# Six-axis arc welding robot with a hollow wrist

## Who needs it
- Builders of welding cells fit the arm into their own cells, with their own fixtures and our cabinet.
- They want the torch cable inside the wrist, where it can't catch on clamps.
- Volume: 800 a year.

## Work
- Reach 1,450 mm from the first axis to the wrist centre.
- Payload 6 kg, its centre up to 150 mm ahead of the wrist centre and 50 mm off the last axis.
- Speeds: waist and shoulder 160°/s, elbow 180°/s, roll and bend 380°/s, last axis 550°/s.
- Travel: waist ±150°, elbow 200° in all, roll ±170°, bend ±100°.
- Repeatability ±0.08 mm.
- Welding at 350 A, 60% duty.

## Fits
- Cabinet: three-phase 220 V to the motors, 2.5 kW mean.
- Cell floors: M20 anchors on a 420 mm square. Shoulder axis 800 to 1,000 mm above the floor.
- Some builders use their own frame: four M16 on a 270 mm square, two 10 mm pins.
- Torch: 38 mm pilot, four M4 on a 52 mm circle, 36 mm cable.
- Wire feeder of 5.5 kg, live at welding voltage, rides on the arm.

## Limits
- At most 250 kg with its stand, for the builders' hoists.
- Spatter and grinding dust; no grease on the work.
- ISO 10218-1. The arm holds its pose when power fails, and can't overrun on the three large axes.
- Worn cables are changed without opening a gear room. Changing the memory cell doesn't lose the position.

## Money and making
- Factory cost €6,500, without cabinet, feeder and torch.
- All tooling together: €90,000.
- We machine bought castings and assemble. Our boring heads end at 100 mm; a larger bore needs its own finishing cutter and gauge.

---

## 1. What the brief asks of each axis
The worst case is the arm stretched out level.

- **Roll and bend:** 6 kg × 9.81 × √(0.15² + 0.05²) m = 9.3 N m.
- **Last axis:** 6 × 9.81 × 0.05 = 2.9 N m.
- **Shoulder and elbow:** I estimate 424 and 115 N m of gravity load, still to be tested.
- **Reach:** 160 mm from waist to shoulder, a 620 mm lower arm, and a forearm of 640 mm that lies 200 mm above the elbow. Stretched: 160 + 620 + √(640² + 200²) = 1,450 mm.

## 2. An arm on one side, with the elbow's motor on its own axis
A lower arm forked round the shoulder would have to span the motor too, from 52 mm on one side to 214 mm on the other, and needs a second bearing. I hang the arm on one side instead. The reducers' own bearings carry it, and the shoulder motor comes off with the arm propped but still in place.

A parallel link could keep the elbow motor low. It passes a dead point within 180° of travel, and the brief wants 200°. The elbow motor therefore sits on its own axis, which gives 228°.

## 3. Iron up to the elbow, aluminium beyond
Each kilogram at the elbow costs the shoulder 9.81 × 0.62 = 6.1 N m. Elbow, forearm, covers and wrist are therefore A356. The lower arm is ductile iron: in aluminium the same section would bend about 2.4 times as far. Its middle is a box of 113 × 60 mm, closed but for two 40 mm core windows. Base and turret are iron too, since their mass moves little.

The pedestal is a 220 × 6 mm square tube, 415 mm long, between two plates. At the shoulder's peak of 1,500 N m it tilts by ML/EI = 0.08 mrad, or 0.11 mm at full reach. Stiffness sets its size, not strength.

## 4. Drives

| Axis | Motor | Ratio | Rated / peak N m | Speed |
|---|---|---|---|---|
| Waist | 1.8 kW | 121 | 490 / 1,225 | 180°/s |
| Shoulder | 1.8 kW | 121 | 550 / 1,500 | 180°/s |
| Elbow | 750 W | 121 | 230 / 612 | 205°/s |
| Roll | 400 W | 67 | 30 / 48 | 430°/s |
| Bend | 100 W | 80 | 16 / 34 | 430°/s |
| Twist | 100 W | 28.5 | 7.8 / 23 | 630°/s |

- The three large axes have cycloidal reducers; roll and bend have strain wave reducers.
- The shoulder's reducer is rated at 600 N m and the elbow's at 245, both above the rated torque in the table.
- At 180°/s the waist motor turns at 30 × 121 = 3,630 rpm. That is above the 3,000 rpm at which 5.7 N m makes 1.8 kW, so full speed is for short moves. Elbow, roll and bend run further past their rated 3,000 rpm, the bend motor furthest at 71.7 × 80 = 5,730 rpm.
- Every motor has a brake. The shoulder's holds 12 × 121 = 1,450 N m, before friction.
- Two motor types each serve two axes, which helps the cost.

## 5. A way for cables through the waist and the roll axis
A waist motor on the axis would push the harness outside, where ±150° needs a large free loop. I set the motor 99 mm off the axis and leave a 50 mm tube through the reducer. The fifteen leads fill about half of it: 1,000 of 1,960 mm². They lie once round inside the base, so that 950 mm of lead take up ±168°, or 177° a metre.

The roll axis has the same tube, and its motor lies 75 mm to the side. A still guide inside carries the torch cable in a 37.5 mm bore and the wrist motors' leads in grooves beneath. Beyond the tube those leads form a loose coil for ±190°.

Lip seals on both tubes keep grease from the cables, so no cable passes through a gear room.

## 6. A forked forearm with both wrist motors behind the fork
A twist motor on the hand would add 0.65 kg and a body 104 mm long beside the cable. I put both small motors crosswise in the forearm, 212 and 262 mm behind the bend axis. One toothed belt runs in each prong.

- **Bend:** belt and strain wave reducer, with a ball bearing in the other prong.
- **Twist:** belt, bevel pair, then a spur pair on the hollow flange.
- **Play:** repeatability allows none in the last pair. A second, sprung wheel takes it out: six springs × 47.8 N × 28.7 mm = 8.2 N m, just over the rated 7.8. Above that torque the play returns.
- **Spatter:** a TPU shield closes the crotch of the fork, with a slot in which the torch cable rises and falls.

## 7. Stops
The arm's cast lugs meet polyurethane blocks at shoulder and elbow. Cast walls back the blocks, so their screws don't take the blow.

At the waist a lug meets a capped 22 mm pin. The drive's peak gives 1,225 / 0.18 = 6.8 kN, at about 34 mm above the pin's seat. That is 231 N m on 1,045 mm³, or 221 MPa, which S355 stands, as it yields at 345. A full-speed blow bends the pin, and it is replaced. The pin is meant to take 300 J, the blocks 200 J at the shoulder and 70 J at the elbow. The loaded arm's energy at full speed is still to be worked out; if it is more, pin or blocks must grow.

## 8. Welding current and the feeder
A 70 mm² lead carries 350 A at 5 A/mm². It runs in a sleeve with the gas hose and the feeder's lead, through the hollow lower arm. The feeder is live, so a laminate plate and bushes separate it from its bracket.

## Making, at 800 a year
- **Base, turret, lower arm, elbow, forearm, covers:** sand cast, then milled. Cores form the hollow rooms. Dies for cored pieces of this size don't suit a €90,000 budget. Draft is 1.5° on most faces, and 3 mm stands on faces to be cut (2 mm on the covers).
- **Wrist body:** investment cast, since its walls are small and have no draft.
- **Bores over 100 mm:** the four large reducer seats and the 110 mm motor pilots get a finishing cutter and a gauge each.
- **Plates, lids, brackets:** laser-cut, some with bends; no press tools.
- **Shafts, tubes, flange:** turned. Gears are also hobbed and hardened.
- **Cable guide:** printed in nylon powder, because its grooves face four ways. The shield is simple enough to mould.
- **Bought:** motors, reducers, bearings, seals, belts, bevels, plugs, feeder, torch.

## Assembly
1. Weld the pedestal, then tap and ream its top plate.
2. Join turret, waist reducer and base upside down. Press in the guard tube, lay the harness loop and close the sole.
3. Bolt this to the pedestal. Fit connector plate, waist motor and trough lid.
4. Fit the shoulder reducer, motor and blocks, then the lower arm.
5. Build the elbow with both its drives on the bench, and bolt it on.
6. Fit the forearm with a long driver through its tunnel, then tube, guide and shield.
7. Set the wrist in the fork, then the bend reducer from outside. Screw the two together through the empty bearing seat opposite, then fit the trunnion.
8. Fit pulleys, motors and belts. Slide the motors to tighten, then close the covers.
9. Fit torch, feeder, conduit clamps and plugs; fill with grease; set the zeros with blade and pin.

In service, the conduit and torch cable come out without opening a gear room. The memory cell sits on its own small lid, so it is changed with the cabinet on and the plugs in.

## Check against the brief
- **Reach:** met, 1,450 mm.
- **Payload:** roll 9.3 of 30, bend 9.3 of 16 and twist 2.9 of 7.8 N m, met statically, with room for the wrist's own weight. Shoulder 424 of 550 and elbow 115 of 230 N m are estimates, to be tested.
- **Speeds:** the drives' top speeds lie above every target; to be tested with load. Even the targets take all motors but the twist's past 3,000 rpm, which their maker must confirm.
- **Travel:** met: waist ±168°, elbow 228°, roll ±190°, bend −110° to +130°.
- **Repeatability:** to be tested.
- **Welding current:** lead sized for it; warming to be tested.
- **Cabinet:** 220 V met. The 2.5 kW mean is to be tested, since the motors' ratings add up to 4.95 kW.
- **Shoulder height:** met, 890 mm.
- **Floor, frame, torch and feeder fits:** met: 22 mm holes on 420 mm; 18 mm holes on 270 mm and two for 10 mm pins; 38 mm pilot, four M4 on 52 mm and a 37.5 mm way for the cable; an insulated feeder seat.
- **Mass:** about 225 kg estimated, under 250; to be weighed.
- **Spatter, dust and grease:** shield, covers and seals are in place; to be tested.
- **ISO 10218-1:** brakes and stops are in place; to be assessed. The pose is held: from shoulder to twist the brakes give 1,450, 387, 101, 28 and 10 N m, each over twice its load. Overrun stays open until the blow's energy is known.
- **Cable and cell changes:** met, though the waist's cable loop is reached only through the sole, with the arm off its pedestal.
- **Cost and tooling:** not costed; quotes must be set against €6,500 and €90,000 before release.

Trade-offs, some still open:
- The torch cable keeps three diameters' radius only to ±90° of bend, short of the brief's ±100°. It tightens to R87 at 110° and R71 at 130°, and is a wearing part. So is the conduit, at R80 with the shoulder far forward. Unless their makers allow these radii, both need more free length.
- Bending the wrist also turns the last axis, and the controller must correct it.
- With the shoulder far forward the tool can reach the base, and only the controller prevents it. That isn't settled: the cabinet needs a safety-rated limit there, or the front stop must come nearer.
- The one-sided arm gives sideways; how far is to be tested. If it costs the repeatability, the arm's walls must be thickened.
- The hollow flange has its own hole pattern, so other tools need an adapter of their own.

design.py (build123d, millimetres) builds the pieces and their assembly, and ends with product, the parts list, where each made piece names the folder of its shop programs. Its other words: bodies: what moves as one, the first standing still; joins: how the copies of a body hold; joints: a tree, each at 0 in the pose drawn; couples: gears, screws, belts and cables; cables: drawn only; order: each copy with the way it comes from, and how far; show: about six seconds of the product at work; stands: false if it is held, hung or bolted down; mounted: what a wall, door or bench holds; yearly: how many are made in a year; spec: the ratings, loads, sizes and flows of such a product; drives: what moves each axis; tools: tool points with their payload; unit: two parts of one bought reducer or screw; tolerances: datums, sizes and fits that matter, by piece. Part 1 of 5:

FILE: design.py
"""Six-axis hollow-wrist arc welding robot, 6 kg, 1.45 m reach, on its pedestal."""

import functools
import math
from collections import namedtuple

from build123d import *


# ---------------------------------------------------------------- features that the shop cuts
# Each stands on a plane whose z points out of the metal; "over" is what is cleared above that plane.
Bore = namedtuple("Bore", "face d depth spots over lead", defaults=([(0, 0)], 0, 0))
Tap = namedtuple("Tap", "face m depth spots through fine", defaults=([(0, 0)], False, 0))
Pocket = namedtuple("Pocket", "face length width corner depth over", defaults=(0, 0))
Slot = namedtuple("Slot", "face length width depth over", defaults=(0,))
Gear = namedtuple("Gear", "module teeth width")
Bearing = namedtuple("Bearing", "bore outside width")
Reducer = namedtuple("Reducer", "flange thick spigot depth nose output reach pilot circle count m out_circle out_count out_m")
Servo = namedtuple("Servo", "frame pilot circle m flange body cap cap_length shaft shaft_length key sockets cord")
Stop = namedtuple("Stop", "wide high long m grip radius back lug")


def facing(normal, x=0, y=0, z=0):
    """The plane through (x, y, z) that looks along the normal."""
    return Plane((x, y, z), x_dir=(0, 1, 0) if normal[0] else (1, 0, 0), z_dir=normal)


def spun(face, angle=0, x=0, y=0):
    """The plane turned about its normal, then shifted along itself."""
    return Plane(face.location * Rot(0, 0, angle) * Pos(x, y))


def polar(radius, angle):
    return radius * math.cos(math.radians(angle)), radius * math.sin(math.radians(angle))


def ring(circle, count, start=0):
    return [polar(circle / 2, start + k * 360 / count) for k in range(count)]


def stop_place(face, stop, angle, way):
    """The floor under the middle of a buffer's striking face, which is radial; y runs along the buffer to its backing."""
    return spun(spun(face, angle, stop.radius), 90 - 90 * way)


def stop_bed(place, stop):
    """The floor on which a buffer lies, and the wall that backs it."""
    return Pocket(spun(place, y=stop.long / 2 - 5), stop.wide + 19, stop.long + 10, 9, over=stop.high + 2)


def stop_tap(place, stop):
    return Tap(Plane(place.location * facing(RIGHT, 0, stop.long, stop.high / 2).location), stop.m, 2 * stop.m + 1)


def corners(length, width):
    return [(length / 2, width / 2), (-length / 2, width / 2), (-length / 2, -width / 2), (length / 2, -width / 2)]


UP, DOWN, FRONT, REAR, LEFT, RIGHT = (0, 0, 1), (0, 0, -1), (1, 0, 0), (-1, 0, 0), (0, 1, 0), (0, -1, 0)
PITCH = {3: 0.5, 4: 0.7, 5: 0.8, 6: 1, 8: 1.25, 10: 1.5, 12: 1.75, 16: 2}
CLEAR = {3: 3.4, 4: 4.5, 5: 5.5, 6: 6.6, 8: 9, 10: 11, 16: 18}
CAP_HEAD = {3: (5.5, 2.5), 4: (7, 3), 5: (8.5, 4), 6: (10, 5), 8: (13, 6), 10: (16, 8), 12: (18, 10), 16: (24, 14)}  # ISO 4762: head, key
DRAFT = 1.5
STOCK = 3  # on the faces of a casting that are cut
LEAD = 0.5  # lead-in chamfer of seats and spigots
SLIP = 0.03  # play of a spigot in its seat
PRINT = 25  # how far a cored room runs out past the skin

# ---------------------------------------------------------------- axes
PEDESTAL_H = 450
J2_X, J2_Z = 160, 440
ARM_L = 620
J4_Z = 200
FOREARM_L = 640
FLANGE_X = 95
POSE = {"waist": -25, "shoulder": 35, "elbow": -1, "roll": 17, "bend": 62, "twist": 0}
RANGE = {"waist": (-168, 168), "shoulder": (-50, 170), "elbow": (-150, 78), "roll": (-190, 190), "bend": (-110, 130), "twist": (-190, 190)}

# ---------------------------------------------------------------- bought drives, sizes
SERVO_130 = Servo(130, 110, 145, 8, 12, 140, 72, 38, 22, 55, 6, (72, 122), 2)
SERVO_80 = Servo(80, 70, 90, 6, 8, 118, 66, 30, 19, 35, 6, (34, 102), 2)
SERVO_60 = Servo(60, 50, 70, 5, 7, 112, 52, 26, 14, 30, 5, (50, 96), 1.5)
SERVO_40 = Servo(40, 30, 46, 4, 5, 84, 37, 20, 8, 25, 3, (), 0)
J1_RV = Reducer(222, 24, 182, 14, 182, 150, 56, 80, 208, 8, 10, 120, 12, 10)
J2_RV = Reducer(183, 16, 150, 28, 152, 136, 30, 60, 168, 16, 8, 108, 12, 10)
J3_RV = Reducer(145, 16, 116, 24, 120, 108, 30, 50, 134, 16, 6, 84, 10, 8)
J4_WAVE = Reducer(139, 12, 112, 38, 110, 96, 28, 96, 126, 12, 5, 74, 8, 5)
J5_WAVE = Reducer(80, 7, 66, 10, 62, 60, 14, 30, 73, 8, 3, 54, 12, 3)
J1_RATIO, J2_RATIO, J3_RATIO, J4_RATIO, J5_RATIO = 32.54, 121, 121, 30, 50
POWER_PLUG, SIGNAL_PLUG, MINI_PLUG, SOCKET_H, STRAIGHT_PLUG_L = 22, 16, 12, 16, 72
SPIGOT_H = 4  # height of the pilot on a reducer's output
DOWEL_D, DOWEL_L, FOOT_DOWEL_D, TOOL_DOWEL_D = 6, 12, 10, 4
PIN_PLAY, TOOL_PIN_PLAY = 0.1, 0.02  # of a dowel in the piece that is set over it
ZERO_W, ZERO_DEPTH, ZERO_PIN_D = 4, 3, 6  # notches and holes that a gauge blade or pin lines up to set an axis's zero
TIGHT, SNUG = 0.02, 0.008  # interference of a large bearing's ring, and of a small or slim one's
J1_PINION, J1_WHEEL = Gear(1.5, 28, 16), Gear(1.5, 104, 12)
J4_PINION, J4_WHEEL = Gear(1.25, 37, 14), Gear(1.25, 83, 12)
J6_PINION, J6_WHEEL, SCISSOR_WHEEL = Gear(1, 16, 12), Gear(1, 69, 7), Gear(1, 69, 4)
BEVEL_PINION, BEVEL_WHEEL = Gear(1, 15, 5), Gear(1, 30, 5)
BACKLASH, BEVEL_BACKLASH = 0.06, 0.01  # off each tooth; the bevels are lapped together and set by shims
J1_OFFSET, J4_OFFSET, J6_OFFSET = (a.module * (a.teeth + b.teeth) / 2 for a, b in ((J1_PINION, J1_WHEEL), (J4_PINION, J4_WHEEL), (J6_PINION, J6_WHEEL)))
CENTRE_BEARING, SUPPORT_BEARING, ROLLER_BEARING = Bearing(70, 90, 10), Bearing(50, 65, 7), Bearing(60, 76, 8)
TRANSFER_BEARING = INPUT_BEARING = Bearing(10, 22, 6)
PULLEY_BEARING = Bearing(10, 19, 5)
TUBE_SEAL, GEAR_SEAL, FLANGE_SEAL, INPUT_SEAL = Bearing(55, 72, 8), Bearing(50, 58, 4), Bearing(65, 73, 4), Bearing(12, 22, 4)
TUBE_D, TUBE_BORE, TUBE_L, TUBE_COLLAR, TUBE_COLLAR_H = 55, 50, 133, 59, 3
# Stop buffers: the block, its sunk screw and grip, its distance from the axis, its cast backing and half the angle of the arm's lug
# At a third of their length they have taken 200 J with 28 kN (shoulder) and 70 J with 15 kN (elbow), and the screws' heads are still clear.
LARGE_STOP, SMALL_STOP = Stop(44, 28, 44, 8, 16, 116, 30, 11), Stop(26, 26, 30, 6, 10, 89, 30, 10)
PLUG_M, PLUG_L = 10, 8  # grease plugs DIN 906
CAP_D, CAP_H = 32, 7  # end cap seal
CORD, SQUEEZED = 2, 0.75  # O-rings
J1_OUT_RING, J2_OUT_RING, J3_OUT_RING, J4_OUT_RING = 75, 55, 45, 58  # bores of the O-rings under the outputs


def ring_seat(face, bore, cord=CORD):
    """The counterbore in which a flange squeezes an O-ring."""
    return Bore(face, bore + 2.7 * cord, SQUEEZED * cord)


# ---------------------------------------------------------------- pedestal and base
FLOOR_PLATE, FLOOR_T, ANCHOR_SQUARE = 500, 15, 420
COLUMN, COLUMN_WALL, COLUMN_R = 220, 6, 12
TOP_T, TOP_VENT = 20, 60
FOOT, FOOT_T, FOOT_R, BOLT_SQUARE = 330, 20, 16, 270
FOOT_DOWELS = [(150, 90), (150, -90)]
DRUM_R, DRUM_H, DRUM_WALL = 153, 165, 9
LABEL_PAD_W, LABEL_PAD_H = 120, 144
NECK_W, NECK_X, BOX_W, BOX_X, BOX_H, BOX_WALL = 216, -222, 236, -316, 150, 7
DECK_LOW, DECK_TOP, J1_SEAT_Z = 90, 102, 112
# The waist's buffer takes the drive's torque; at full speed its pin bends, takes 300 J and is replaced
J1_STOP_R, STOP_PIN_D, STOP_PIN_L, STOP_PIN_GRIP, J1_BUFFER_D, J1_BUFFER_TOP = 180, 22, 88, 40, 38, 3
HATCH_W, HATCH_H, PLATE_T = 190, 104, 3
BASE_SOLE = Pocket(facing(DOWN, (FOOT / 2 + BOX_X) / 2), FOOT / 2 - BOX_X + 30, FOOT + 20, 5, over=STOCK + 2)
SOLE_RECESS, SOLE_COVER_T = Bore(facing(DOWN), 300, 7), 2.5  # the cover on which the harness's loop lies, sunk with its screws
SOLE_TAPS = Tap(SOLE_RECESS.face.offset(-SOLE_RECESS.depth), 4, 8, ring(286, 4, 45))
FOOT_HOLES = Bore(facing(UP, z=FOOT_T), CLEAR[16], FOOT_T, corners(BOLT_SQUARE, BOLT_SQUARE))
FOOT_SPOTS = Bore(FOOT_HOLES.face, 32, 0, FOOT_HOLES.spots, over=4)
FOOT_PINS = Bore(facing(DOWN), FOOT_DOWEL_D + PIN_PLAY, 11, FOOT_DOWELS, lead=LEAD)
LIFT_TAPS = Tap(FOOT_HOLES.face, 10, FOOT_T, corners(200, 302), True)  # for four eyebolts DIN 580, whose 45 mm rings turn clear of drum and foot screws; plugged once the robot stands
LIFT_SPOTS = Bore(FOOT_HOLES.face, 26, 0, LIFT_TAPS.spots, over=4)
DRUM_RIM = Bore(facing(UP, z=DRUM_H), 2 * DRUM_R + 4, 0, over=STOCK + 2)
J1_SEAT = Bore(facing(UP, z=J1_SEAT_Z), 170, 0, over=STOCK + 2)
J1_PILOT = Bore(J1_SEAT.face, J1_RV.pilot, SPIGOT_H + SQUEEZED * CORD, lead=LEAD)
J1_UNDERSIDE = Bore(facing(DOWN, z=DECK_LOW), 160, 0, over=STOCK + 2)
J1_TUBE_SEAT = Bore(J1_UNDERSIDE.face, TUBE_D, J1_SEAT_Z - DECK_LOW, lead=LEAD)
J1_OUT_HOLES = Bore(J1_UNDERSIDE.face, CLEAR[J1_RV.out_m], J1_SEAT_Z - DECK_LOW, ring(J1_RV.out_circle, J1_RV.out_count, 15))
J1_PIN = Bore(J1_SEAT.face, DOWEL_D + PIN_PLAY, 7, [(J1_RV.out_circle / 2, 0)], lead=LEAD)
DECK_DRAINS = Bore(facing(UP, z=DECK_TOP), CLEAR[6], DECK_TOP - DECK_LOW, ring(230, 8, 22.5), over=1)  # they also take the fixture's screws
J1_STOP_SPOT = Bore(facing(UP, -J1_STOP_R, 0, BOX_H), 46, 0, over=STOCK + 1)
J1_STOP_SEAT = Bore(J1_STOP_SPOT.face, STOP_PIN_D, STOP_PIN_GRIP, lead=LEAD)
J1_STOP_VENT = Bore(J1_STOP_SPOT.face.offset(-STOP_PIN_GRIP), 6, 9)
# Grease is pumped in under the waist reducer, rises through it and leaves at the turret's plug
J1_FEED_R, J1_FEED_Z = 33, 99.5
J1_FEED = Tap(facing(LEFT, 0, DRUM_R + 1, J1_FEED_Z), PLUG_M, 12, fine=1)
J1_FEED_WAY = Bore(J1_FEED.face, PLUG_M - 1, DRUM_R + 1 - J1_FEED_R)
J1_FEED_HOLE = Bore(J1_SEAT.face.offset(-J1_PILOT.depth), 6, J1_SEAT_Z - J1_PILOT.depth - J1_FEED_Z, [(0, J1_FEED_R)])
J1_ZERO_FIXED = Slot(spun(DRUM_RIM.face, 90, DRUM_R - 6), 24, ZERO_W, ZERO_DEPTH)
HATCH_FACE = Pocket(facing(REAR, BOX_X, 0, BOX_H / 2), BOX_W + 20, BOX_H + 20, 5, over=STOCK + 4)
HATCH_TAPS = Tap(HATCH_FACE.face, 5, 11, corners(206, 120) + [(0, 60), (0, -60)], True)
HATCH_PLATE, HATCH_OPENING = (226, 140, 6), (HATCH_W, HATCH_H, 10)
GASKET_T, GASKET_SET = 2, 1.6  # free and squeezed
PANEL = {"Motor power socket": (36, 62, 24), "Encoder socket": (36, 6, 24), "Welding socket": (30, -68, 26), "Gas inlet": (20, -79, -32), "Feeder socket": (20, -49, -14)}  # thread, place
WELD_KEY, WELD_TAIL, WELD_TAP, LUG_T, LUG_L, LUG_ANGLE = (3, 17.5), 28, 16, 4.5, 46, 35  # the welding socket's rib, its brass tail and the lug on it
EARTH_AT = (-30, 16)
BULKHEAD_X, BULKHEAD_T, GROMMET, GROMMET_AT = -186, 8, (68, 68, 26), (-46, 48)
BOARD_L, BOARD_W, BOARD_T, BOARD_AT, STANDOFF_H = 100, 44, 1.6, (30, -27), 8
BATTERY_LID, BATTERY_LID_T, BATTERY_WINDOW, BATTERY_LID_SPOTS = (124, 54, 4), 4, (104, 46, 3), corners(114, 36)
BOARD_HOLES = corners(BOARD_L - 8, BOARD_W - 8)
CELL_X, HOLDER_RIVETS = 13, [(-2.75, -6), (-49.23, 6)]  # the plus pin of the AA holder, and its rivets from there

# ---------------------------------------------------------------- turret
TURRET_R, TURRET_LOW, TURRET_RIM = 156, 168, 205
CHAMBER_ROOF, CENTRE_TOP = 201, 221
SHELF_LOW, SHELF_TOP, SHELF_WALL, LID_T = 204, 256, 7, 3
SHELF = [(-30, -18, 40), (-112, -62, 24), (-108, -122, 24), (-35, -172, 24), (116, -174, 20), (120, -34, 20)]
LID_SPOTS = [(-127, -64), (-114, -136), (-30, -186), (50, -187), (125, -183), (129, -70)]
CONDUIT_D, CONDUIT_AT = 45, (92, -156)
GLAND_M, LID_EDGE, LID_NOTCH = 50, -48, 110
SLEEVE_D, SLEEVE_AT, SLEEVE_WAY = 32, (-81, -170, 233), (-0.56, -0.83, 0)
SLEEVE_LOOP, BAND_W = [(130, -240, 215), (225, -114, 210)], 4.8
BUSH_D, BUSH_L = 38, 40  # rubber bush in which the sleeve leaves the turret
HARNESS_ANGLE, HARNESS_Z, HARNESS_T, HARNESS_W, HARNESS_H, HARNESS_FOOT = 50, 224, 3, 32, 26, 63  # bracket that holds the leads over the waist's tube
HARNESS_TIE_W, HARNESS_TIE_Z, HARNESS_NECK = 7.6, 15.5, 20
J1_MOTOR_ANGLE, J1_MOTOR_Z, TOWER_R = 135, 262, 60
J1_MOTOR_AT = polar(J1_OFFSET, J1_MOTOR_ANGLE)
BARREL_R, BARREL_LEFT, SEAT_Y, J2_MOTOR_Y = 95, 78, -22, 36
LEG = [(J2_X, J2_Z, BARREL_R), (-335, 345, -400), (78, 216, 16), (132, 212, 16), (196, 262, 36)]
LEG_WALL, WINDOW_Y, WINDOW_W, WINDOW_Z, WINDOW_H = 9, 28, 52, 322, 82
LEG_PAD_AT, LEG_PAD_H, LEG_PAD_Y, LEG_LEAN = (239, 343), 150, (-10, 62), 7.3
RIB_TOP = 562
J2_LUG_ANGLE, J2_STOP_ANGLES = -12, (-75, 171)  # from the upright: the lug meets the buffers 2 degrees past the range
J2_ZERO_R = 108
TURRET_SOLE = Bore(facing(DOWN, z=TURRET_LOW), 2 * TURRET_R + 80, 0, over=STOCK + 3)
J1_CASE_SEAT = Bore(TURRET_SOLE.face, J1_RV.spigot, J1_RV.depth + 1, lead=LEAD)
J1_CASE_TAPS = Tap(TURRET_SOLE.face, J1_RV.m, 18, ring(J1_RV.circle, J1_RV.count, 22.5))
CENTRE_SEAT = Bore(facing(DOWN, z=CHAMBER_ROOF), CENTRE_BEARING.outside - TIGHT, CENTRE_BEARING.width, over=2, lead=LEAD)
CENTRE_RELIEF = Bore(CENTRE_SEAT.face, 83, CENTRE_BEARING.width + 1)  # the shoulder meets the outer ring only
J1_SEAL_SEAT = Bore(CENTRE_SEAT.face, TUBE_SEAL.outside, CENTRE_TOP - CHAMBER_ROOF + 2)
J1_MOTOR_FACE = Bore(spun(facing(UP, *J1_MOTOR_AT, J1_MOTOR_Z), J1_MOTOR_ANGLE), 176, 0, over=STOCK + 2)
J1_MOTOR_SEAT = Bore(J1_MOTOR_FACE.face, SERVO_130.pilot, 6)
J1_MOTOR_RING = ring_seat(J1_MOTOR_FACE.face, SERVO_130.pilot, SERVO_130.cord)
J1_MOTOR_TAPS = Tap(J1_MOTOR_FACE.face, SERVO_130.m, 16, ring(SERVO_130.circle, 4, 45))
J2_FACE = Bore(facing(RIGHT, J2_X, SEAT_Y, J2_Z), 2 * BARREL_R + 6, 0, over=STOCK + 2)
J2_CASE_SEAT = Bore(J2_FACE.face, J2_RV.spigot, J2_RV.depth + 2, lead=LEAD)
J2_CASE_TAPS = Tap(J2_FACE.face, J2_RV.m, 16, ring(J2_RV.circle, J2_RV.count, 11.25))
J2_STOPS = [stop_place(J2_FACE.face, LARGE_STOP, 90 - angle, way) for angle, way in zip(J2_STOP_ANGLES, (1, -1))]
J2_STOP_BEDS, J2_STOP_TAPS = ([feature(place, LARGE_STOP) for place in J2_STOPS] for feature in (stop_bed, stop_tap))
J2_MOTOR_FACE = Bore(facing(LEFT, J2_X, J2_MOTOR_Y, J2_Z), 169, 0, over=BARREL_LEFT - J2_MOTOR_Y)
J2_MOTOR_SEAT = Bore(J2_MOTOR_FACE.face, SERVO_130.pilot, J2_MOTOR_Y - SEAT_Y - J2_CASE_SEAT.depth)
J2_MOTOR_RING = ring_seat(J2_MOTOR_FACE.face, SERVO_130.pilot, SERVO_130.cord)
J2_MOTOR_TAPS = Tap(J2_MOTOR_FACE.face, SERVO_130.m, 16, ring(SERVO_130.circle, 4, 45))
LID_TAPS = Tap(facing(UP, z=SHELF_TOP), 5, 11, LID_SPOTS)
TURRET_DRAINS = Bore(facing(UP, z=TURRET_RIM), CLEAR[6], 14, [polar(135, angle) for angle in (72, 186, 275)], over=9)  # they also take the fixture's screws
J1_VENT = Tap(facing(UP, -10, -68, CHAMBER_ROOF + 12), PLUG_M, 12, through=True, fine=1)
J2_FILL = Tap(Plane(facing(UP, J2_X, 22, J2_Z).location * Rot(0, -22, 0)).offset(BARREL_R), PLUG_M, 12, fine=1)  # grease goes in behind the reducer, and out at the arm's hub
J2_GREASE_WAY = Bore(J2_FILL.face, PLUG_M - 1, 42)
HARNESS_TAPS = Tap(spun(facing(UP, z=HARNESS_Z), HARNESS_ANGLE), 5, 10, [(HARNESS_FOOT - 8, y) for y in (-9, 9)])
J1_LUG_HOLE = Bore(facing(FRONT, 191, 0, 184), 8, 6, over=1)  # in the nose of the stop lug
J1_ZERO_MOVING = Slot(spun(facing(DOWN, 0, TURRET_R - 5, TURRET_LOW), 90), 20, ZERO_W, ZERO_DEPTH)
J2_ZERO_FIXED = Bore(facing(RIGHT, J2_X, SEAT_Y + 4, J2_Z + J2_ZERO_R), ZERO_PIN_D, 10, lead=LEAD)  # in line with the arm's lug at 12 degrees

# ---------------------------------------------------------------- lower arm
ARM_IN, ARM_PARTING, ARM_OUT, ARM_WALL = -55, -78, -115, 8
ARM_SEAT_Y, ARM_WEB_Y = SEAT_Y - J2_RV.reach, -70
HUB_R, TOP_HUB_R = 92, 71
ARM = [(0, 0, HUB_R), (160, 255, -187), (500, 278, -527), (0, ARM_L, TOP_HUB_R), (330, 290, 470)]
LOWER_POCKET = [(0, 0, 76), (-66, 118, 34)]
UPPER_POCKET = [(0, ARM_L, 57), (-56, 482, 33)]
SLEEVE_Y, TIE_AT, TIE_Y, TIE_TILT = -84, (-29, 475), -88, 23  # of the sleeve in the tunnel, and at its tie, where it starts to rise
ARM_TUNNEL = [(0, 0, 70), *[(x, z, r - 10) for x, z, r in ARM[1:3]], (0, ARM_L, 52), (*ARM[4][:2], ARM[4][2] - 10)]  # its walls run out into those of the pockets
TUNNEL_DEPTH, ARM_WINDOW_D, ARM_WINDOWS = 41, 40, [(-82, 245), (-78, 350)]  # they bear the tunnel's core
CLAMPS = [(-76, 186, -14), (-70, 408, 13)]  # x, z, lean
CLAMP_Y, CLAMP_W, CLAMP_T, CLAMP_R, CLAMP_EAR, BRACKET_H, STRAP_H = -117, 22, 2.5, 2.5, 22, 24, 44
CLAMP_SPOTS = [(-41, 0), (41, 0)]
CLAMP_GAP = 50
CLAMP_AXIS = BRACKET_H + STRAP_H - CLAMP_T - CLAMP_GAP / 2
J3_STOP_ANGLES, J3_ZERO_ANGLE = (0, 108), 70  # the buffers from the forearm's direction, and the elbow's angle at its zero pin
LUG_Y = SEAT_Y - 4
LUGS = [(0, LARGE_STOP, 90 - J2_LUG_ANGLE), (ARM_L, SMALL_STOP, -90)]  # height of the axis, stop, direction
INLET_ROOM = (-108, 575, 36)  # hollow in the arm's back that clears the elbow's inlet until the buffer is squeezed home
ARM_FACES = [Bore(facing(LEFT, 0, ARM_SEAT_Y, z), d, 0, over=STOCK + 1) for z, d in ((0, 160), (ARM_L, 130))]
ARM_PILOTS = [Bore(seat.face, unit.pilot, SPIGOT_H + SQUEEZED * CORD, lead=LEAD) for seat, unit in zip(ARM_FACES, (J2_RV, J3_RV))]
ARM_PINS = [Bore(seat.face, DOWEL_D + PIN_PLAY, 7, [(unit.out_circle / 2, 0)], lead=LEAD) for seat, unit in zip(ARM_FACES, (J2_RV, J3_RV))]
ARM_WEBS = [Bore(facing(RIGHT, 0, ARM_WEB_Y, z), d, 0, over=STOCK + 1) for z, d in ((0, 136), (ARM_L, 105))]
ARM_HOLES = [Bore(web.face, CLEAR[unit.out_m], ARM_SEAT_Y - ARM_WEB_Y, ring(unit.out_circle, unit.out_count, 180 / unit.out_count)) for web, unit in zip(ARM_WEBS, (J2_RV, J3_RV))]
ARM_VENTS = [Tap(web.face, PLUG_M, pilot.face.origin.Y - pilot.depth - ARM_WEB_Y, through=True, fine=1) for web, pilot in zip(ARM_WEBS, ARM_PILOTS)]
ARM_ZEROS = [Bore(spun(facing(LEFT, 0, LUG_Y, z), -angle, radius), ZERO_PIN_D, LUG_Y - ARM_IN + ARM_WALL + 2, lead=LEAD) for (z, _, angle), radius in zip(LUGS, (J2_ZERO_R, SMALL_STOP.radius))]
ARM_TIES = Bore(facing(RIGHT, y=ARM_IN - ARM_WALL), CLEAR[6], ARM_WALL, [(-72, 128), TIE_AT, (-62, 88), (-38, 520)], over=1)  # for the fixture's screws; the second then takes the sleeve's tie
CLAMP_PADS = [Pocket(spun(facing(RIGHT, x, CLAMP_Y, z), -lean), 70, 44, 10, over=STOCK + 1) for x, z, lean in CLAMPS]
CLAMP_TAPS = [Tap(pad.face, 5, 13, [(-9, 0), (9, 0)], True) for pad in CLAMP_PADS]

# ---------------------------------------------------------------- elbow
ELBOW_R, J3_MOTOR_Y = 77, 24
CASE_R, CASE_REAR, CASE_FRONT, CASE_WALL, J4_SEAT_X = 82, 92, 190, 8, 166
J4_MOTOR_ANGLE, J4_MOTOR_X = -30, 86
J4_MOTOR_AT = Vector(0, J4_Z) + Vector(polar(J4_OFFSET, J4_MOTOR_ANGLE))
CASE = [(0, J4_Z, CASE_R), (-50, 122, 30), (0, 118, 30), (40, 124, 30), (J4_MOTOR_AT.X, J4_MOTOR_AT.Y, 46)]
PILLAR = [(0, 0, ELBOW_R), (94, -30, 20), (190, 30, -70), (150, 106, 14), (100, 110, 14), (-18, 90, 19)]
HOOD_LEFT = 122
INLET_AT, INLET_R, INLET_Y = (80, 84), 31, -82
SWIVEL_D, SWIVEL_L = 52, 18  # the ring in which the conduit turns
HORN_TOP, HORN_Y = 122, -47
J3_FACE = Bore(facing(RIGHT, y=SEAT_Y), 2 * ELBOW_R + 2, 0, over=STOCK + 2)
J3_CASE_SEAT = Bore(J3_FACE.face, J3_RV.spigot, J3_RV.depth + 2, lead=LEAD)
J3_CASE_TAPS = Tap(J3_FACE.face, J3_RV.m, 16, ring(J3_RV.circle, J3_RV.count, 11.25))
J3_STOPS = [stop_place(J3_FACE.face, SMALL_STOP, angle, way) for angle, way in zip(J3_STOP_ANGLES, (1, -1))]
J3_STOP_BEDS, J3_STOP_TAPS = ([feature(place, SMALL_STOP) for place in J3_STOPS] for feature in (stop_bed, stop_tap))
J3_ZERO_MOVING = Bore(spun(J3_FACE.face.offset(-STOCK), J3_ZERO_ANGLE - 90, SMALL_STOP.radius), ZERO_PIN_D, 10, lead=LEAD)
INLET_SEAT = Bore(facing(RIGHT, INLET_AT[0], INLET_Y, INLET_AT[1]), SWIVEL_D, SWIVEL_L + 5, over=2, lead=LEAD)
INLET_BORE = Bore(INLET_SEAT.face, 40, J3_MOTOR_Y + 1 - INLET_Y)  # the leads' plugs pass it
INLET_GROOVE = Bore(INLET_SEAT.face.offset(-3), SWIVEL_D + 1.5, 1.6)
J3_MOTOR_FACE = Bore(spun(facing(LEFT, y=J3_MOTOR_Y), 34), 112, 0, over=STOCK + 2)
J3_MOTOR_SEAT = Bore(J3_MOTOR_FACE.face, SERVO_80.pilot, J3_MOTOR_Y - SEAT_Y - J3_CASE_SEAT.depth)
J3_MOTOR_RING = ring_seat(J3_MOTOR_FACE.face, SERVO_80.pilot, SERVO_80.cord)
J3_MOTOR_TAPS = Tap(J3_MOTOR_FACE.face, SERVO_80.m, 14, ring(SERVO_80.circle, 4, 45))
J4_RECESS = Bore(facing(FRONT, CASE_FRONT, 0, J4_Z), J4_WAVE.flange + 3, CASE_FRONT - J4_SEAT_X, over=2)
J4_CASE_SEAT = Bore(facing(FRONT, J4_SEAT_X, 0, J4_Z), J4_WAVE.spigot, 19, lead=LEAD)
J4_CASE_TAPS = Tap(J4_CASE_SEAT.face, J4_WAVE.m, 11, ring(J4_WAVE.circle, J4_WAVE.count, 15))
J4_SEAL_FACE = Bore(facing(REAR, J4_MOTOR_X, 0, J4_Z), 90, 0, over=STOCK + 1)
J4_SEAL_SEAT = Bore(J4_SEAL_FACE.face, TUBE_SEAL.outside, TUBE_SEAL.width, lead=LEAD)
J4_TUBE_WAY = Bore(J4_SEAL_FACE.face, 60, 18)
J4_WHEEL_ROOM = Bore(facing(FRONT, CASE_REAR + 10, 0, J4_Z), 76, 3, over=2)  # behind the heads of the wheel's screws
GUIDE_TAPS = Tap(J4_SEAL_FACE.face, 4, 10, [polar(46, angle) for angle in (150, 230)])
GUIDE_SPOTS = Bore(J4_SEAL_FACE.face, 16, 0, GUIDE_TAPS.spots, over=STOCK + 1)
J4_ZERO_FIXED = Slot(spun(J4_RECESS.face, 90, CASE_R - 6), 20, ZERO_W, ZERO_DEPTH)
J4_MOTOR_FACE = Bore(spun(facing(REAR, J4_MOTOR_X, J4_MOTOR_AT.X, J4_MOTOR_AT.Y), -J4_MOTOR_ANGLE), 92, 0, over=STOCK + 1)
J4_MOTOR_SEAT = Bore(J4_MOTOR_FACE.face, SERVO_60.pilot, 18)
J4_MOTOR_RING = ring_seat(J4_MOTOR_FACE.face, SERVO_60.pilot, SERVO_60.cord)
J4_MOTOR_TAPS = Tap(J4_MOTOR_FACE.face, SERVO_60.m, 11, ring(SERVO_60.circle, 4, 45))
HORN_FACE = Pocket(facing(UP, 14, HORN_Y / 2, HORN_TOP), 66, 66, 10, over=STOCK + 3)
HORN_TAPS = Tap(HORN_FACE.face, 6, 14, corners(22, 22))
HOOD_TIES = Bore(facing(FRONT, 116), CLEAR[6], 22, [(48, 64), (106, 64)])  # for the fixture's screws
J3_FILL = Tap(Plane(facing(UP, y=11).location * Rot(0, -124, 0)).offset(ELBOW_R), PLUG_M, 12, fine=1)  # grease goes in behind the reducer, and out at the arm's hub
J3_GREASE_WAY = Bore(J3_FILL.face, PLUG_M - 1, 44)
J4_FILLS = [Tap(face, PLUG_M, 12, through=True, fine=1) for face in (facing(FRONT, CASE_FRONT, -28, 110), facing(REAR, CASE_REAR, 0, J4_Z + 56))]
BRACKET_X, INSULATOR_T = -97, 4  # the feeder is live, and stands on an insulating plate
FEEDER_X, FEEDER_L, FEEDER_W, FEEDER_LOW, FEEDER_TOP = BRACKET_X - INSULATOR_T, 160, 120, 32, 255
FEEDER_Y, FEEDER_INLET = HORN_Y + FEEDER_W / 2, (FEEDER_X - FEEDER_L + 50, -10)
FEEDER_SPOTS = [(FEEDER_Y + y, 63 + z) for y, z in corners(50, 26)]
BRACKET_T, BRACKET_R, BRACKET_W = 10, 12, 46
# The guide stands still in the roll axis's tube, the torch cable in its bore and the wrist's leads in grooves beneath
GUIDE_D, GUIDE_KEEL, GUIDE_BORE, GUIDE_RISE, GUIDE_WALL, GUIDE_EAR = 49, 38, 37.5, 4.25, 1.5, 5
GUIDE_REAR, GUIDE_SHOULDER, GUIDE_FRONT = 64, 214, 300
GROOVES = {"twist encoder": (6.5, 21, -127), "twist power": (8, 20, -103), "bend power": (8, 20, -77), "bend encoder": (6.5, 21, -53)}  # diameter, radius, angle

# ---------------------------------------------------------------- forearm and covers
J4_OUT_X = J4_SEAT_X + J4_WAVE.reach
ROOT_X, ROOT_R, ROOT_FLANGE, TUNNEL_R, CROTCH_X, FORK_WALL = 191, 66, 12, 44, 462, 6
TIP_R = 48
PRONG = [(FOREARM_L, 0, TIP_R), (345, -1400, 1478), (358, 26, 53), (425, -825, -800)]
BRIDGE = [(420, 64, 14), (356, 68, 16), (356, 30, 16), (420, 30, 14)]
BRIDGE_Y = 67
COVER_Y, COVER_H, COVER_WALL, COVER_EDGE, COVER_GRIP, RIM_STOCK = 75, 18, 3.5, 12, 8, 2
PRONG_RIGHT, PRONG_LEFT, PRONG_FLOOR, LEFT_FLOOR, MOTOR_FACE_Y = -49.5, 64.5, 62.5, 72, 61
COVER_SPOTS = [(312, 26), (347, -19), (440, -18), (530, -25), (618, -38), (683, -8), (630, 43), (540, 58), (464, 65)]
BELT_PITCH, BELT_W, BELT_Y = 3, 9, 81
MOTOR_TEETH, J5_TEETH, J6_TEETH, J5_BELT_TEETH, J6_BELT_TEETH = 20, 32, 66, 170, 221
J5_BELT_ANGLE, J6_BELT_ANGLE = 11, 9.5
MOTOR_PLATE_T, MOTOR_PLATE_W, MOTOR_PLATE_H, MOTOR_PLATE_DROP, MOTOR_PLATE_SPOTS = 4, 44, 66, 12, [(-11, -36), (11, -36)]
PULLEY_W, PULLEY_RIM = 10.3, 1.2


def belt_span(teeth, small, large):
    """The distance at which a belt lies tight on two pulleys."""
    rest = BELT_PITCH * (teeth - (small + large) / 2) / 4
    return rest + math.sqrt(rest**2 - (BELT_PITCH * (large - small) / math.pi) ** 2 / 8)


J5_SPAN, J6_SPAN = belt_span(J5_BELT_TEETH, MOTOR_TEETH, J5_TEETH), belt_span(J6_BELT_TEETH, MOTOR_TEETH, J6_TEETH)
J5_MOTOR_AT, J6_MOTOR_AT = ((FOREARM_L - polar(span, angle)[0], polar(span, angle)[1]) for span, angle in ((J5_SPAN, J5_BELT_ANGLE), (J6_SPAN, J6_BELT_ANGLE)))
J5_MOTOR_FACE = spun(facing(RIGHT, J5_MOTOR_AT[0], -MOTOR_FACE_Y, J5_MOTOR_AT[1]), -J5_BELT_ANGLE)
J6_MOTOR_FACE = spun(facing(LEFT, J6_MOTOR_AT[0], MOTOR_FACE_Y, J6_MOTOR_AT[1]), 180 + J6_BELT_ANGLE)
ROOT_FACE = Bore(facing(REAR, ROOT_X), 2 * ROOT_R + 10, 0, over=STOCK + 2)
ROOT_SEAT = Bore(ROOT_FACE.face, J4_WAVE.pilot, J4_OUT_X - ROOT_X, lead=LEAD)
ROOT_TUBE_SEAT = Bore(facing(REAR, J4_OUT_X), TUBE_D, ROOT_FLANGE)
ROOT_RING = Bore(ROOT_TUBE_SEAT.face, J4_OUT_RING + 2 * CORD, SQUEEZED * CORD)
ROOT_BACK = Bore(facing(FRONT, J4_OUT_X + ROOT_FLANGE), 94, 0, over=STOCK + 1)
ROOT_MOUTH = Bore(ROOT_BACK.face, TUBE_D, 1, lead=LEAD)
ROOT_HOLES = Bore(ROOT_TUBE_SEAT.face, CLEAR[J4_WAVE.out_m], ROOT_FLANGE, ring(J4_WAVE.out_circle, J4_WAVE.out_count, 22.5))
ROOT_PIN = Bore(ROOT_TUBE_SEAT.face, DOWEL_D + PIN_PLAY, 7, [(J4_WAVE.out_circle / 2, 0)], lead=LEAD)
PRONG_RIMS = [Pocket(facing(way, 498, way[1] * COVER_Y, 16), 410, 150, 5, over=STOCK + 1) for way in (RIGHT, LEFT)]
COVER_TAPS = [Tap(facing(way, y=way[1] * COVER_Y), 4, 10, [(x, -way[1] * z) for x, z in COVER_SPOTS]) for way in (RIGHT, LEFT)]
COVER_WAY = Bore(COVER_TAPS[1].face, 4 - PITCH[4], 15, COVER_TAPS[1].spots[3:4])  # this core hole runs through the left prong, as those ahead of it do
PLATE_SEATS = [Pocket(spun(face, y=-MOTOR_PLATE_DROP), MOTOR_PLATE_W + 6, MOTOR_PLATE_H + 2, 6.5, over=COVER_Y - MOTOR_FACE_Y) for face in (J5_MOTOR_FACE, J6_MOTOR_FACE)]
MOTOR_WINDOWS = [Pocket(spun(face, y=-3), 46, 49, 4.5, 9) for face in (J5_MOTOR_FACE, J6_MOTOR_FACE)]
PLATE_TAPS = [Tap(face, 4, 9, MOTOR_PLATE_SPOTS, True) for face in (J5_MOTOR_FACE, J6_MOTOR_FACE)]
J5_FACE = Bore(facing(RIGHT, FOREARM_L, -MOTOR_FACE_Y), J5_WAVE.flange + 1, 0, over=COVER_Y - MOTOR_FACE_Y)
J5_CASE_SEAT = Bore(J5_FACE.face, J5_WAVE.spigot, MOTOR_FACE_Y + PRONG_RIGHT + 1, lead=LEAD)
J5_CASE_TAPS = Tap(J5_FACE.face, J5_WAVE.m, 11.5, ring(J5_WAVE.circle, J5_WAVE.count, 22.5), True)
SUPPORT_SEAT = Bore(facing(LEFT, FOREARM_L, LEFT_FLOOR), SUPPORT_BEARING.outside - TIGHT, LEFT_FLOOR - PRONG_LEFT + 1, over=1, lead=LEAD)
J4_ZERO_MOVING = Slot(spun(ROOT_FACE.face, -90, ROOT_R), 16, ZERO_W, ZERO_DEPTH)
J5_ZERO_R, J5_ZERO_D = 37.5, 4
J5_ZERO_FIXED = Bore(spun(SUPPORT_SEAT.face, x=J5_ZERO_R), J5_ZERO_D, LEFT_FLOOR - PRONG_LEFT + 2, lead=0.3)
BAY_Y, LEAD_TIE_AT, LEAD_TIE_Y, LEAD_BUNDLE = 54, (332, 10), 42.5, 17.4
LEAD_TIE_HOLE = Bore(facing(LEFT, LEAD_TIE_AT[0], PRONG_FLOOR, LEAD_TIE_AT[1]), CLEAR[6], PRONG_FLOOR - BAY_Y)
SHIELD_D, SHIELD_T, SHIELD_L, SHIELD_SLOT = 2 * TUNNEL_R + 1.5, 4, 18, (40, 74)  # it closes the crotch beside the torch cable, which rises and falls in its slot as the wrist bends
SHIELD_SINKS = [Bore(facing(way, CROTCH_X - 8, way[1] * PRONG_FLOOR, -8), 8, 5) for way in (RIGHT, LEFT)]
SHIELD_TAPS = [Tap(sink.face.offset(-sink.depth), 4, PRONG_FLOOR - sink.depth - TUNNEL_R + 2, through=True) for sink in SHIELD_SINKS]
COVER_RIM = Pocket(facing(DOWN, 498), 410, 180, 5, over=3)
COVER_HOLES = {hand: Bore(facing(UP, z=COVER_GRIP), CLEAR[4], COVER_GRIP, [(x, hand * z) for x, z in COVER_SPOTS]) for hand in (1, -1)}
COVER_SINKS = {hand: Bore(holes.face, 8, 0, holes.spots, over=COVER_H - COVER_GRIP) for hand, holes in COVER_HOLES.items()}

# ---------------------------------------------------------------- wrist
WRIST_ROOF, WRIST_SOLE = 47, 80
WRIST_RIM = WRIST_SOLE - 0.2  # the bearing stands proud of it, so that the retainer clamps the outer ring
CHEEK_R, CHEEK_OUT, CHEEK_IN = 46, -47, -29
BEVEL_IN, BEVEL_OUT, BEVEL_HALF, BEVEL_TOP = 22, 62, 20.5, -24
WRIST = [(-15, -15, 32), (8, -15, 32), (BEVEL_OUT - 12, -17, 12), (BEVEL_OUT - 12, 17, 12), (8, 15, 32), (-15, 15, 32)]
RETAINER_T, FLANGE_D, FLANGE_T, FLANGE_BORE, FLANGE_CIRCLE = 5, 72, 9, 42, 52  # bore and circle
ROLLER_X = WRIST_SOLE - ROLLER_BEARING.width
SCISSOR_X, GEAR_SEAL_X = 58, 51.5
J6_GEAR_X = SCISSOR_X + SCISSOR_WHEEL.width
TRANSFER_X = (23, 45)  # its two bearings
BEVEL_FACE_X, WASHER_T, WHEEL_SHIM, PINION_SHIM = 6, 1.2, 3, 0.5
TRUNNION_NOSE, TRUNNION_TOP, TRUNNION_PILOT, INPUT_Y = 27, 77.5, 28, (60, 71)
TRUNNION_SPOTS = corners(25, 32)
WRIST_FACE = Pocket(facing(FRONT, WRIST_RIM, 8), 130, 110, 5, over=3)
ROLLER_SEAT = Bore(facing(FRONT, WRIST_RIM), ROLLER_BEARING.outside, WRIST_RIM - ROLLER_X, lead=LEAD)
GEAR_ROOM = Bore(ROLLER_SEAT.face, 72, WRIST_RIM - SCISSOR_X + 1)
GEAR_SEAL_SEAT = Bore(ROLLER_SEAT.face, GEAR_SEAL.outside, WRIST_RIM - GEAR_SEAL_X)
CABLE_WAY = 52
RETAINER_TAPS = Tap(ROLLER_SEAT.face, 3, 8, ring(85, 6, 30))
BEVEL_ROOM = Bore(facing(REAR, BEVEL_TOP, J6_OFFSET), CAP_D, TRANSFER_X[0] - 3 - BEVEL_TOP, lead=LEAD)
TRANSFER_SEAT = Bore(BEVEL_ROOM.face, TRANSFER_BEARING.outside - SNUG, TRANSFER_X[1] + TRANSFER_BEARING.width - BEVEL_TOP)
PINION_ROOM = Bore(BEVEL_ROOM.face, 19.8, ROLLER_X - 1.5 - BEVEL_TOP)
CIRCLIP_GROOVE = Bore(facing(REAR, TRANSFER_X[0] - 1.1, J6_OFFSET), 23, 1.1)
CHEEK_FACE = Pocket(facing(RIGHT, 20, CHEEK_OUT), 150, 110, 5, over=3)
CHEEK_PILOT = Bore(facing(RIGHT, y=CHEEK_OUT), J5_WAVE.pilot, SPIGOT_H, lead=LEAD)
# Of the twelve threads in the bend reducer's output these are used: a driver reaches them past the bevel case, through the support bearing's seat
CHEEK_HOLES = Bore(CHEEK_PILOT.face, CLEAR[J5_WAVE.out_m], CHEEK_IN + 0.5 - CHEEK_OUT, [polar(J5_WAVE.out_circle / 2, angle) for angle in (60, 90, 120, 180, 240, 270, 300)])
J5_OUT_SPOTS, J5_OUT_DEPTH, J5_GENERATOR_D = ring(J5_WAVE.out_circle, J5_WAVE.out_count), 8, 42
BEVEL_FACE = Pocket(facing(LEFT, 30, BEVEL_OUT), 130, 80, 5, over=3)
TRUNNION_SEAT = Bore(facing(LEFT, y=BEVEL_OUT), TRUNNION_PILOT, 9, lead=LEAD)
TRUNNION_TAPS = Tap(TRUNNION_SEAT.face, 3, 8, TRUNNION_SPOTS)
TRUNNION_CORD = 1.5
TRUNNION_RING = ring_seat(TRUNNION_SEAT.face, TRUNNION_PILOT, TRUNNION_CORD)
WRIST_FILLS = [Tap(facing(DOWN, x, y, -z), PLUG_M, 12, through=True, fine=1) for x, y, z in ((37, J6_OFFSET, BEVEL_HALF), (64, -7, 47))]  # between the transfer bearings, and at the wheel
J5_ZERO_MOVING = Bore(spun(TRUNNION_SEAT.face, x=J5_ZERO_R), J5_ZERO_D, 5, lead=0.3)
RETAINER_BORE = Bore(facing(UP, z=RETAINER_T), 71, RETAINER_T)
RETAINER_SEAT = Bore(RETAINER_BORE.face, FLANGE_SEAL.outside, FLANGE_SEAL.width, lead=0.3)
RETAINER_HOLES = Bore(RETAINER_BORE.face, CLEAR[3], RETAINER_T, RETAINER_TAPS.spots)
J6_ZERO_FIXED = Slot(spun(RETAINER_BORE.face, -90, 46), 14, 3, 1)

# ---------------------------------------------------------------- torch
ADAPTER_D, ADAPTER_T, TORCH_SHANK, TORCH_FLANGE_D, TORCH_FLANGE_T = 70, 8, 38, 62, 5
TOOL_PIN_R, TOOL_PIN_ANGLE, TOOL_DOWEL_L = 31.5, 15, 10
TORCH_TURN, CLAMP_TURN, TORCH_BODY_X, NECK_X0, NECK_BEND_X = 120, -80, 140, 239, 262  # the neck bends toward the torch's dowel
NECK_ANGLE, NECK_D, NOZZLE_D, NOZZLE_L = 22, 18, 21, 58
TORCH_CABLE_D = 36


# ================================================================ ways of shaping
def contour(circles, grow=0):
    """The face inside a chain of arcs (x, y, radius) and their tangents, anticlockwise; a negative radius is hollow."""
    rounds = [(Vector(x, y), radius + grow) for x, y, radius in circles]
    runs = []
    for (a, ra), (b, rb) in zip(rounds, rounds[1:] + rounds[:1]):
        out = Vector(polar(1, math.degrees(math.atan2((b - a).Y, (b - a).X) - math.acos((ra - rb) / (b - a).length))))
        runs.append((a + out * ra, b + out * rb))
    edges = []
    for (start, end), (after, _) in zip(runs, runs[1:] + runs[:1]):
        edges += [Edge.make_line(start, end), Edge.make_tangent_arc(end, end - start, after)]
    return Face(Wire(edges))


def oblong(x, y, length, width, radius):
    """The chain of a rectangle with round corners."""
    return [(x + u, y + v, radius) for u, v in corners(length - 2 * radius, width - 2 * radius)]


def slab(circles, plane, depth, edge=0, grow=0, draft=DRAFT):
    """A contour drawn out from a plane with draft (backward if depth is negative), its far edge rounded."""
    with BuildPart() as body:
        extrude(contour(circles, grow), amount=abs(depth), dir=UP, taper=draft)
        if edge:
            fillet(body.faces().sort_by(Axis.Z)[-1].edges(), edge)
    solid = body.part.solid()
    return (solid if depth > 0 else solid.mirror(Plane.XY)).transform_shape(plane.reverse_transform)


def turned(profile, plane=Plane.XY):
    """A profile of (radius, height) or (radius, height, fillet) revolved about the plane's normal."""
    with BuildPart() as body:
        with BuildSketch(Plane.XZ) as section:
            Polygon(*[point[:2] for point in profile], align=None)
            for r, z, blend in (point for point in profile if len(point) == 3):
                fillet(section.vertices().sort_by_distance((r, z, 0))[0], blend)
        revolve(axis=Axis.Z)
    return body.part.solid().transform_shape(plane.reverse_transform)


def post(plane, radius, height, edge=0):
    """A round boss with draft."""
    top = radius - height * math.tan(math.radians(DRAFT))
    return turned([(0, 0), (radius, 0), (top, height, edge) if edge else (top, height), (0, height)], plane)


def block(x0, x1, y0, y1, z0, z1):
    return Solid.make_box(x1 - x0, y1 - y0, z1 - z0, Plane((x0, y0, z0)))


def side(y):
    """The plane of side views (x, z) at y; it looks to the right."""
    return facing(RIGHT, y=y)


def blend(radius, *shapes):
    """Adds shapes to the casting that is being built, with a fillet where they meet it."""
    add(shapes[0].fuse(*shapes[1:]) if shapes[1:] else shapes[0])
    fillet(edges(Select.NEW), radius)


def removed(feature):
    """The solids that a machined feature takes away."""
    if isinstance(feature, Pocket):
        return [slab(oblong(0, 0, feature.length, feature.width, feature.corner), feature.face.offset(-feature.depth), feature.depth + feature.over, draft=0)]
    if isinstance(feature, Slot):
        with BuildPart() as tool:
            with BuildSketch(feature.face.offset(feature.over)):
                SlotOverall(feature.length, feature.width)
            extrude(amount=-feature.over - feature.depth)
        return [tool.part]
    if isinstance(feature, Tap):
        pitch = feature.fine or PITCH[feature.m]
        core, floor = (feature.m - pitch) / 2, -feature.depth - 3 * pitch
        end = [(feature.m / 2, floor)] if feature.through else [(feature.m / 2, -feature.depth), (core, -feature.depth), (core, floor)]
        profile = [(0, 1), (feature.m / 2, 1), *end, (0, floor)]
    else:
        r, lead = feature.d / 2, feature.lead
        mouth = [(r + lead, feature.over), *([(r + lead, 0)] if feature.over else []), (r, -lead)] if lead else [(r, feature.over)]
        profile = [(0, feature.over), *mouth, (r, -feature.depth), (0, -feature.depth)]
    tool = turned(profile)
    return [tool.moved(feature.face.location * Pos(*spot)) for spot in feature.spots]

def cut(*features):
    """Machines the features into the piece that is being built."""
    for feature in features:
        add(removed(feature), mode=Mode.SUBTRACT)


def backing(place, stop):
    """The cast bed of a buffer and the lug behind it, drawn out from the parting."""
    parting, front = place.offset(SEAT_Y), stop.long - STOCK - 1
    return [slab(oblong(0, stop.long / 2, stop.wide + 4, stop.long + 4, 3), parting, STOCK - SEAT_Y),
            slab(oblong(0, (front + stop.long + stop.back) / 2, stop.wide + 2, stop.long + stop.back - front, 4), parting, stop.high + 1 - SEAT_Y, 2)]


def lug(z, stop, angle, corner=5):
    """The chain of an arm's lug, whose flanks point at its axis."""
    inner, outer = stop.radius - stop.wide / 2 + corner + 1, stop.radius + stop.wide / 2 - corner
    spots = [polar(r, angle + way * (stop.lug - math.degrees(math.asin(corner / r)))) for r, way in ((inner, -1), (outer, -1), (outer, 1), (inner, 1))]
    return [(x, z + y, corner) for x, y in spots]


# ================================================================ castings: skin, cored rooms, machining
@functools.cache
def base_skin():
    sole, top = Plane.XY.offset(-STOCK), DRUM_H + STOCK
    with BuildPart() as skin:
        add(slab(oblong(0, 0, FOOT, FOOT, FOOT_R), sole, FOOT_T + 2 + STOCK, 4))
        add(turned([(0, FOOT_T - 1), (DRUM_R + 7, FOOT_T - 1), (DRUM_R + 7, FOOT_T + 2), (DRUM_R, FOOT_T + 2, 6), (DRUM_R - 3, top), (0, top)]))
        with BuildPart():  # pads for the plates
            add(slab(oblong(0, 0, LABEL_PAD_W, FOOT, 6), Plane.XY.offset(FOOT_T), LABEL_PAD_H))
            add(turned([(0, FOOT_T), (DRUM_R + 2.5, FOOT_T), (DRUM_R, LABEL_PAD_H, 2), (0, LABEL_PAD_H)]), mode=Mode.INTERSECT)
        blend(8, slab(oblong((NECK_X - 120) / 2, 0, -NECK_X - 80, NECK_W, 10), sole, BOX_H - 2 + STOCK, 5))
        blend(4, slab(oblong((NECK_X + BOX_X - STOCK - 3) / 2, 0, NECK_X - BOX_X + STOCK + 3, BOX_W + 4, 7), sole, BOX_H + STOCK, 5))
        add(post(facing(UP, -J1_STOP_R, 0, BOX_H - 6), J1_STOP_SPOT.d / 2 - 2, 6 + STOCK))
        add(turned([(0, DECK_TOP + 13), (J1_SEAT.d / 2 - 6, DECK_TOP + 13), (J1_SEAT.d / 2 - 1, DECK_TOP), (DRUM_R - DRUM_WALL - 4, DECK_TOP, 6),
                    (DRUM_R - DRUM_WALL - 2, top), (0, top)]), mode=Mode.SUBTRACT)  # well of the reducer
        add(slab(oblong(0, 112, 20, 72, 4), Plane.XY.offset(DECK_TOP - 1), 8, 3))  # rib over the grease way
    return skin.part


@functools.cache
def base_rooms():
    """Cable room under the deck, and the tunnel to the connector box."""
    inner, boss = DRUM_R - DRUM_WALL - 1, J1_UNDERSIDE.d / 2
    with BuildPart() as room:
        add(turned([(0, -PRINT), (inner - 10, -PRINT), (inner - 10, FOOT_T - 4), (inner, FOOT_T + 8), (inner - 1, DECK_LOW + 2, 6), (boss - 1, DECK_LOW + 2),
                    (boss - 5, DECK_LOW - STOCK), (TUBE_D / 2 - STOCK, DECK_LOW - STOCK), (TUBE_D / 2 - STOCK, J1_SEAT_Z + PRINT), (0, J1_SEAT_Z + PRINT)]))
        add(slab(oblong(0, 50, 170, 70, 12), facing(FRONT, -90), -80, draft=0))
        with BuildPart():
            add(slab(oblong(0, BOX_H / 2 - 1, NECK_W - 3 * BOX_WALL - 2, BOX_H - 2 * BOX_WALL - 4, 8), facing(FRONT, -110), NECK_X + 110 - 20, draft=0))
            add(post(facing(UP), DRUM_R, BOX_H), mode=Mode.SUBTRACT)
        with BuildPart(mode=Mode.SUBTRACT):  # bulkhead that holds the leads' grommet
            add(block(BULKHEAD_X, BULKHEAD_X + BULKHEAD_T, -NECK_W / 2, NECK_W / 2, 0, BOX_H))
            add(slab(oblong(*GROMMET_AT, *GROMMET), facing(FRONT, BULKHEAD_X), BULKHEAD_T, draft=0), mode=Mode.SUBTRACT)
            add(slab(oblong(12 - J1_STOP_R, 0, 72, 48, 23), facing(DOWN, z=BOX_H), STOP_PIN_GRIP + 8, 4))  # boss of the stop pin, tied to the drum
            add(slab(oblong(0, -112, 20, 76, 4), facing(DOWN, z=DECK_TOP), DECK_TOP - DECK_LOW + 2, 2))  # rib under the grease way
        add(slab(oblong(0, BOX_H / 2, BOX_W - 2 * BOX_WALL - 4, BOX_H - 2 * BOX_WALL - 2, 8), facing(FRONT, NECK_X - BOX_WALL - 4), BOX_X - NECK_X + BOX_WALL + 14, 3, draft=0))
        add(slab(oblong(0, BOX_H / 2, *HATCH_OPENING), facing(FRONT, BOX_X + 20), -20 - PRINT, draft=0))
    return room.part


def make_base():
    with BuildPart() as base:
        add(base_skin())
        add(base_rooms(), mode=Mode.SUBTRACT)
        cut(DECK_DRAINS, BASE_SOLE, SOLE_RECESS, SOLE_TAPS, FOOT_PINS, J1_UNDERSIDE, J1_TUBE_SEAT, J1_OUT_HOLES)
        cut(DRUM_RIM, J1_SEAT, J1_PILOT, J1_PIN, FOOT_SPOTS, FOOT_HOLES, LIFT_SPOTS, LIFT_TAPS, J1_STOP_SPOT, J1_STOP_SEAT, J1_STOP_VENT, J1_ZERO_FIXED)
        cut(HATCH_FACE, HATCH_TAPS, J1_FEED_WAY, J1_FEED, J1_FEED_HOLE)
        add(turned([(0, 0), (J1_FEED_WAY.d / 2, 0), (0, -0.31 * J1_FEED_WAY.d)], J1_FEED_WAY.face.offset(-J1_FEED_WAY.depth)), mode=Mode.SUBTRACT)  # the drill's point
    return base.part


@functools.cache
def turret_skin():
    low = TURRET_LOW - STOCK
    with BuildPart() as skin:
        add(turned([(0, low), (TURRET_R, low), (TURRET_R, TURRET_RIM, 5), (100, CHAMBER_ROOF + 10), (58, CHAMBER_ROOF + 11), (52, CENTRE_TOP), (0, CENTRE_TOP)]))
        blend(8, slab(oblong(164, 0, 56, 28, 13), Plane.XY.offset(low), TURRET_RIM - low - 1, 5))  # stop lug of the waist
        blend(6, slab(LEG, side(0), -SEAT_Y - STOCK, 5), slab(LEG, side(0), -BARREL_LEFT, 6))
        for depth in (-LEG_PAD_Y[0], -LEG_PAD_Y[1]):  # pad round the window
            add(slab(oblong(0, 0, 12, LEG_PAD_H, 4), spun(spun(side(0), 0, *LEG_PAD_AT), -LEG_LEAN), depth, 2))
        add(slab(SHELF, Plane.XY.offset(SHELF_TOP), SHELF_LOW - SHELF_TOP, 8))
        blend(5, post(facing(RIGHT, J2_X, 0, J2_Z), BARREL_R - 1, STOCK - SEAT_Y))
        for depth in (-SEAT_Y - STOCK, -6):  # web of the rear stop
            add(slab([(18, 0, 8), (18, LARGE_STOP.long + LARGE_STOP.back - 4, 8), (-54, 100, 8), (-40, -16, 8)], J2_STOPS[0].offset(SEAT_Y), depth, 2))
        for place in J2_STOPS:
            for shape in backing(place, LARGE_STOP):
                add(shape)
        add(slab(oblong(HARNESS_FOOT - 12, 0, 22, HARNESS_W + 2, 6), HARNESS_TAPS.face.offset(CHAMBER_ROOF - HARNESS_Z), HARNESS_Z - CHAMBER_ROOF))  # pad of the harness bracket
        with BuildSketch(facing(FRONT, J2_X)):  # gusset on the crown
            Polygon((SEAT_Y + 4, J2_Z + BARREL_R - 6), (48, J2_Z + BARREL_R - 6), (-6, RIB_TOP), (SEAT_Y + 4, RIB_TOP), align=None)
        extrude(amount=7, both=True)
        with BuildSketch(facing(FRONT, 128)):  # gusset from the leg down to the shelf
            Polygon((-64, SHELF_LOW + 4), (0, SHELF_LOW + 4), (0, 310), (SEAT_Y + 4, 310), align=None)
        extrude(amount=20)
        add(turned([(0, TURRET_RIM - 8), (TOWER_R - 4, TURRET_RIM - 8), (TOWER_R - 4, J1_MOTOR_Z - 22), (TOWER_R + 3, J1_MOTOR_Z - 12), (TOWER_R + 3, J1_MOTOR_Z + STOCK),
                    (0, J1_MOTOR_Z + STOCK)], facing(UP, *J1_MOTOR_AT)))  # tower of the waist motor
        for spot in J1_MOTOR_TAPS.spots:
            with BuildSketch(J1_MOTOR_FACE.face.offset(STOCK)):
                SlotCenterPoint(Vector(spot) * 0.85, spot, 22)
            extrude(amount=TURRET_RIM - J1_MOTOR_Z - STOCK - 2)
        add(turned([(0, J2_MOTOR_Y + STOCK), (J2_MOTOR_FACE.d / 2 - 0.2, J2_MOTOR_Y + STOCK), (J2_MOTOR_FACE.d / 2 + 0.8, BARREL_LEFT), (0, BARREL_LEFT)],
                   facing(LEFT, J2_X, 0, J2_Z)), mode=Mode.SUBTRACT)  # well of the shoulder motor
    return skin.part
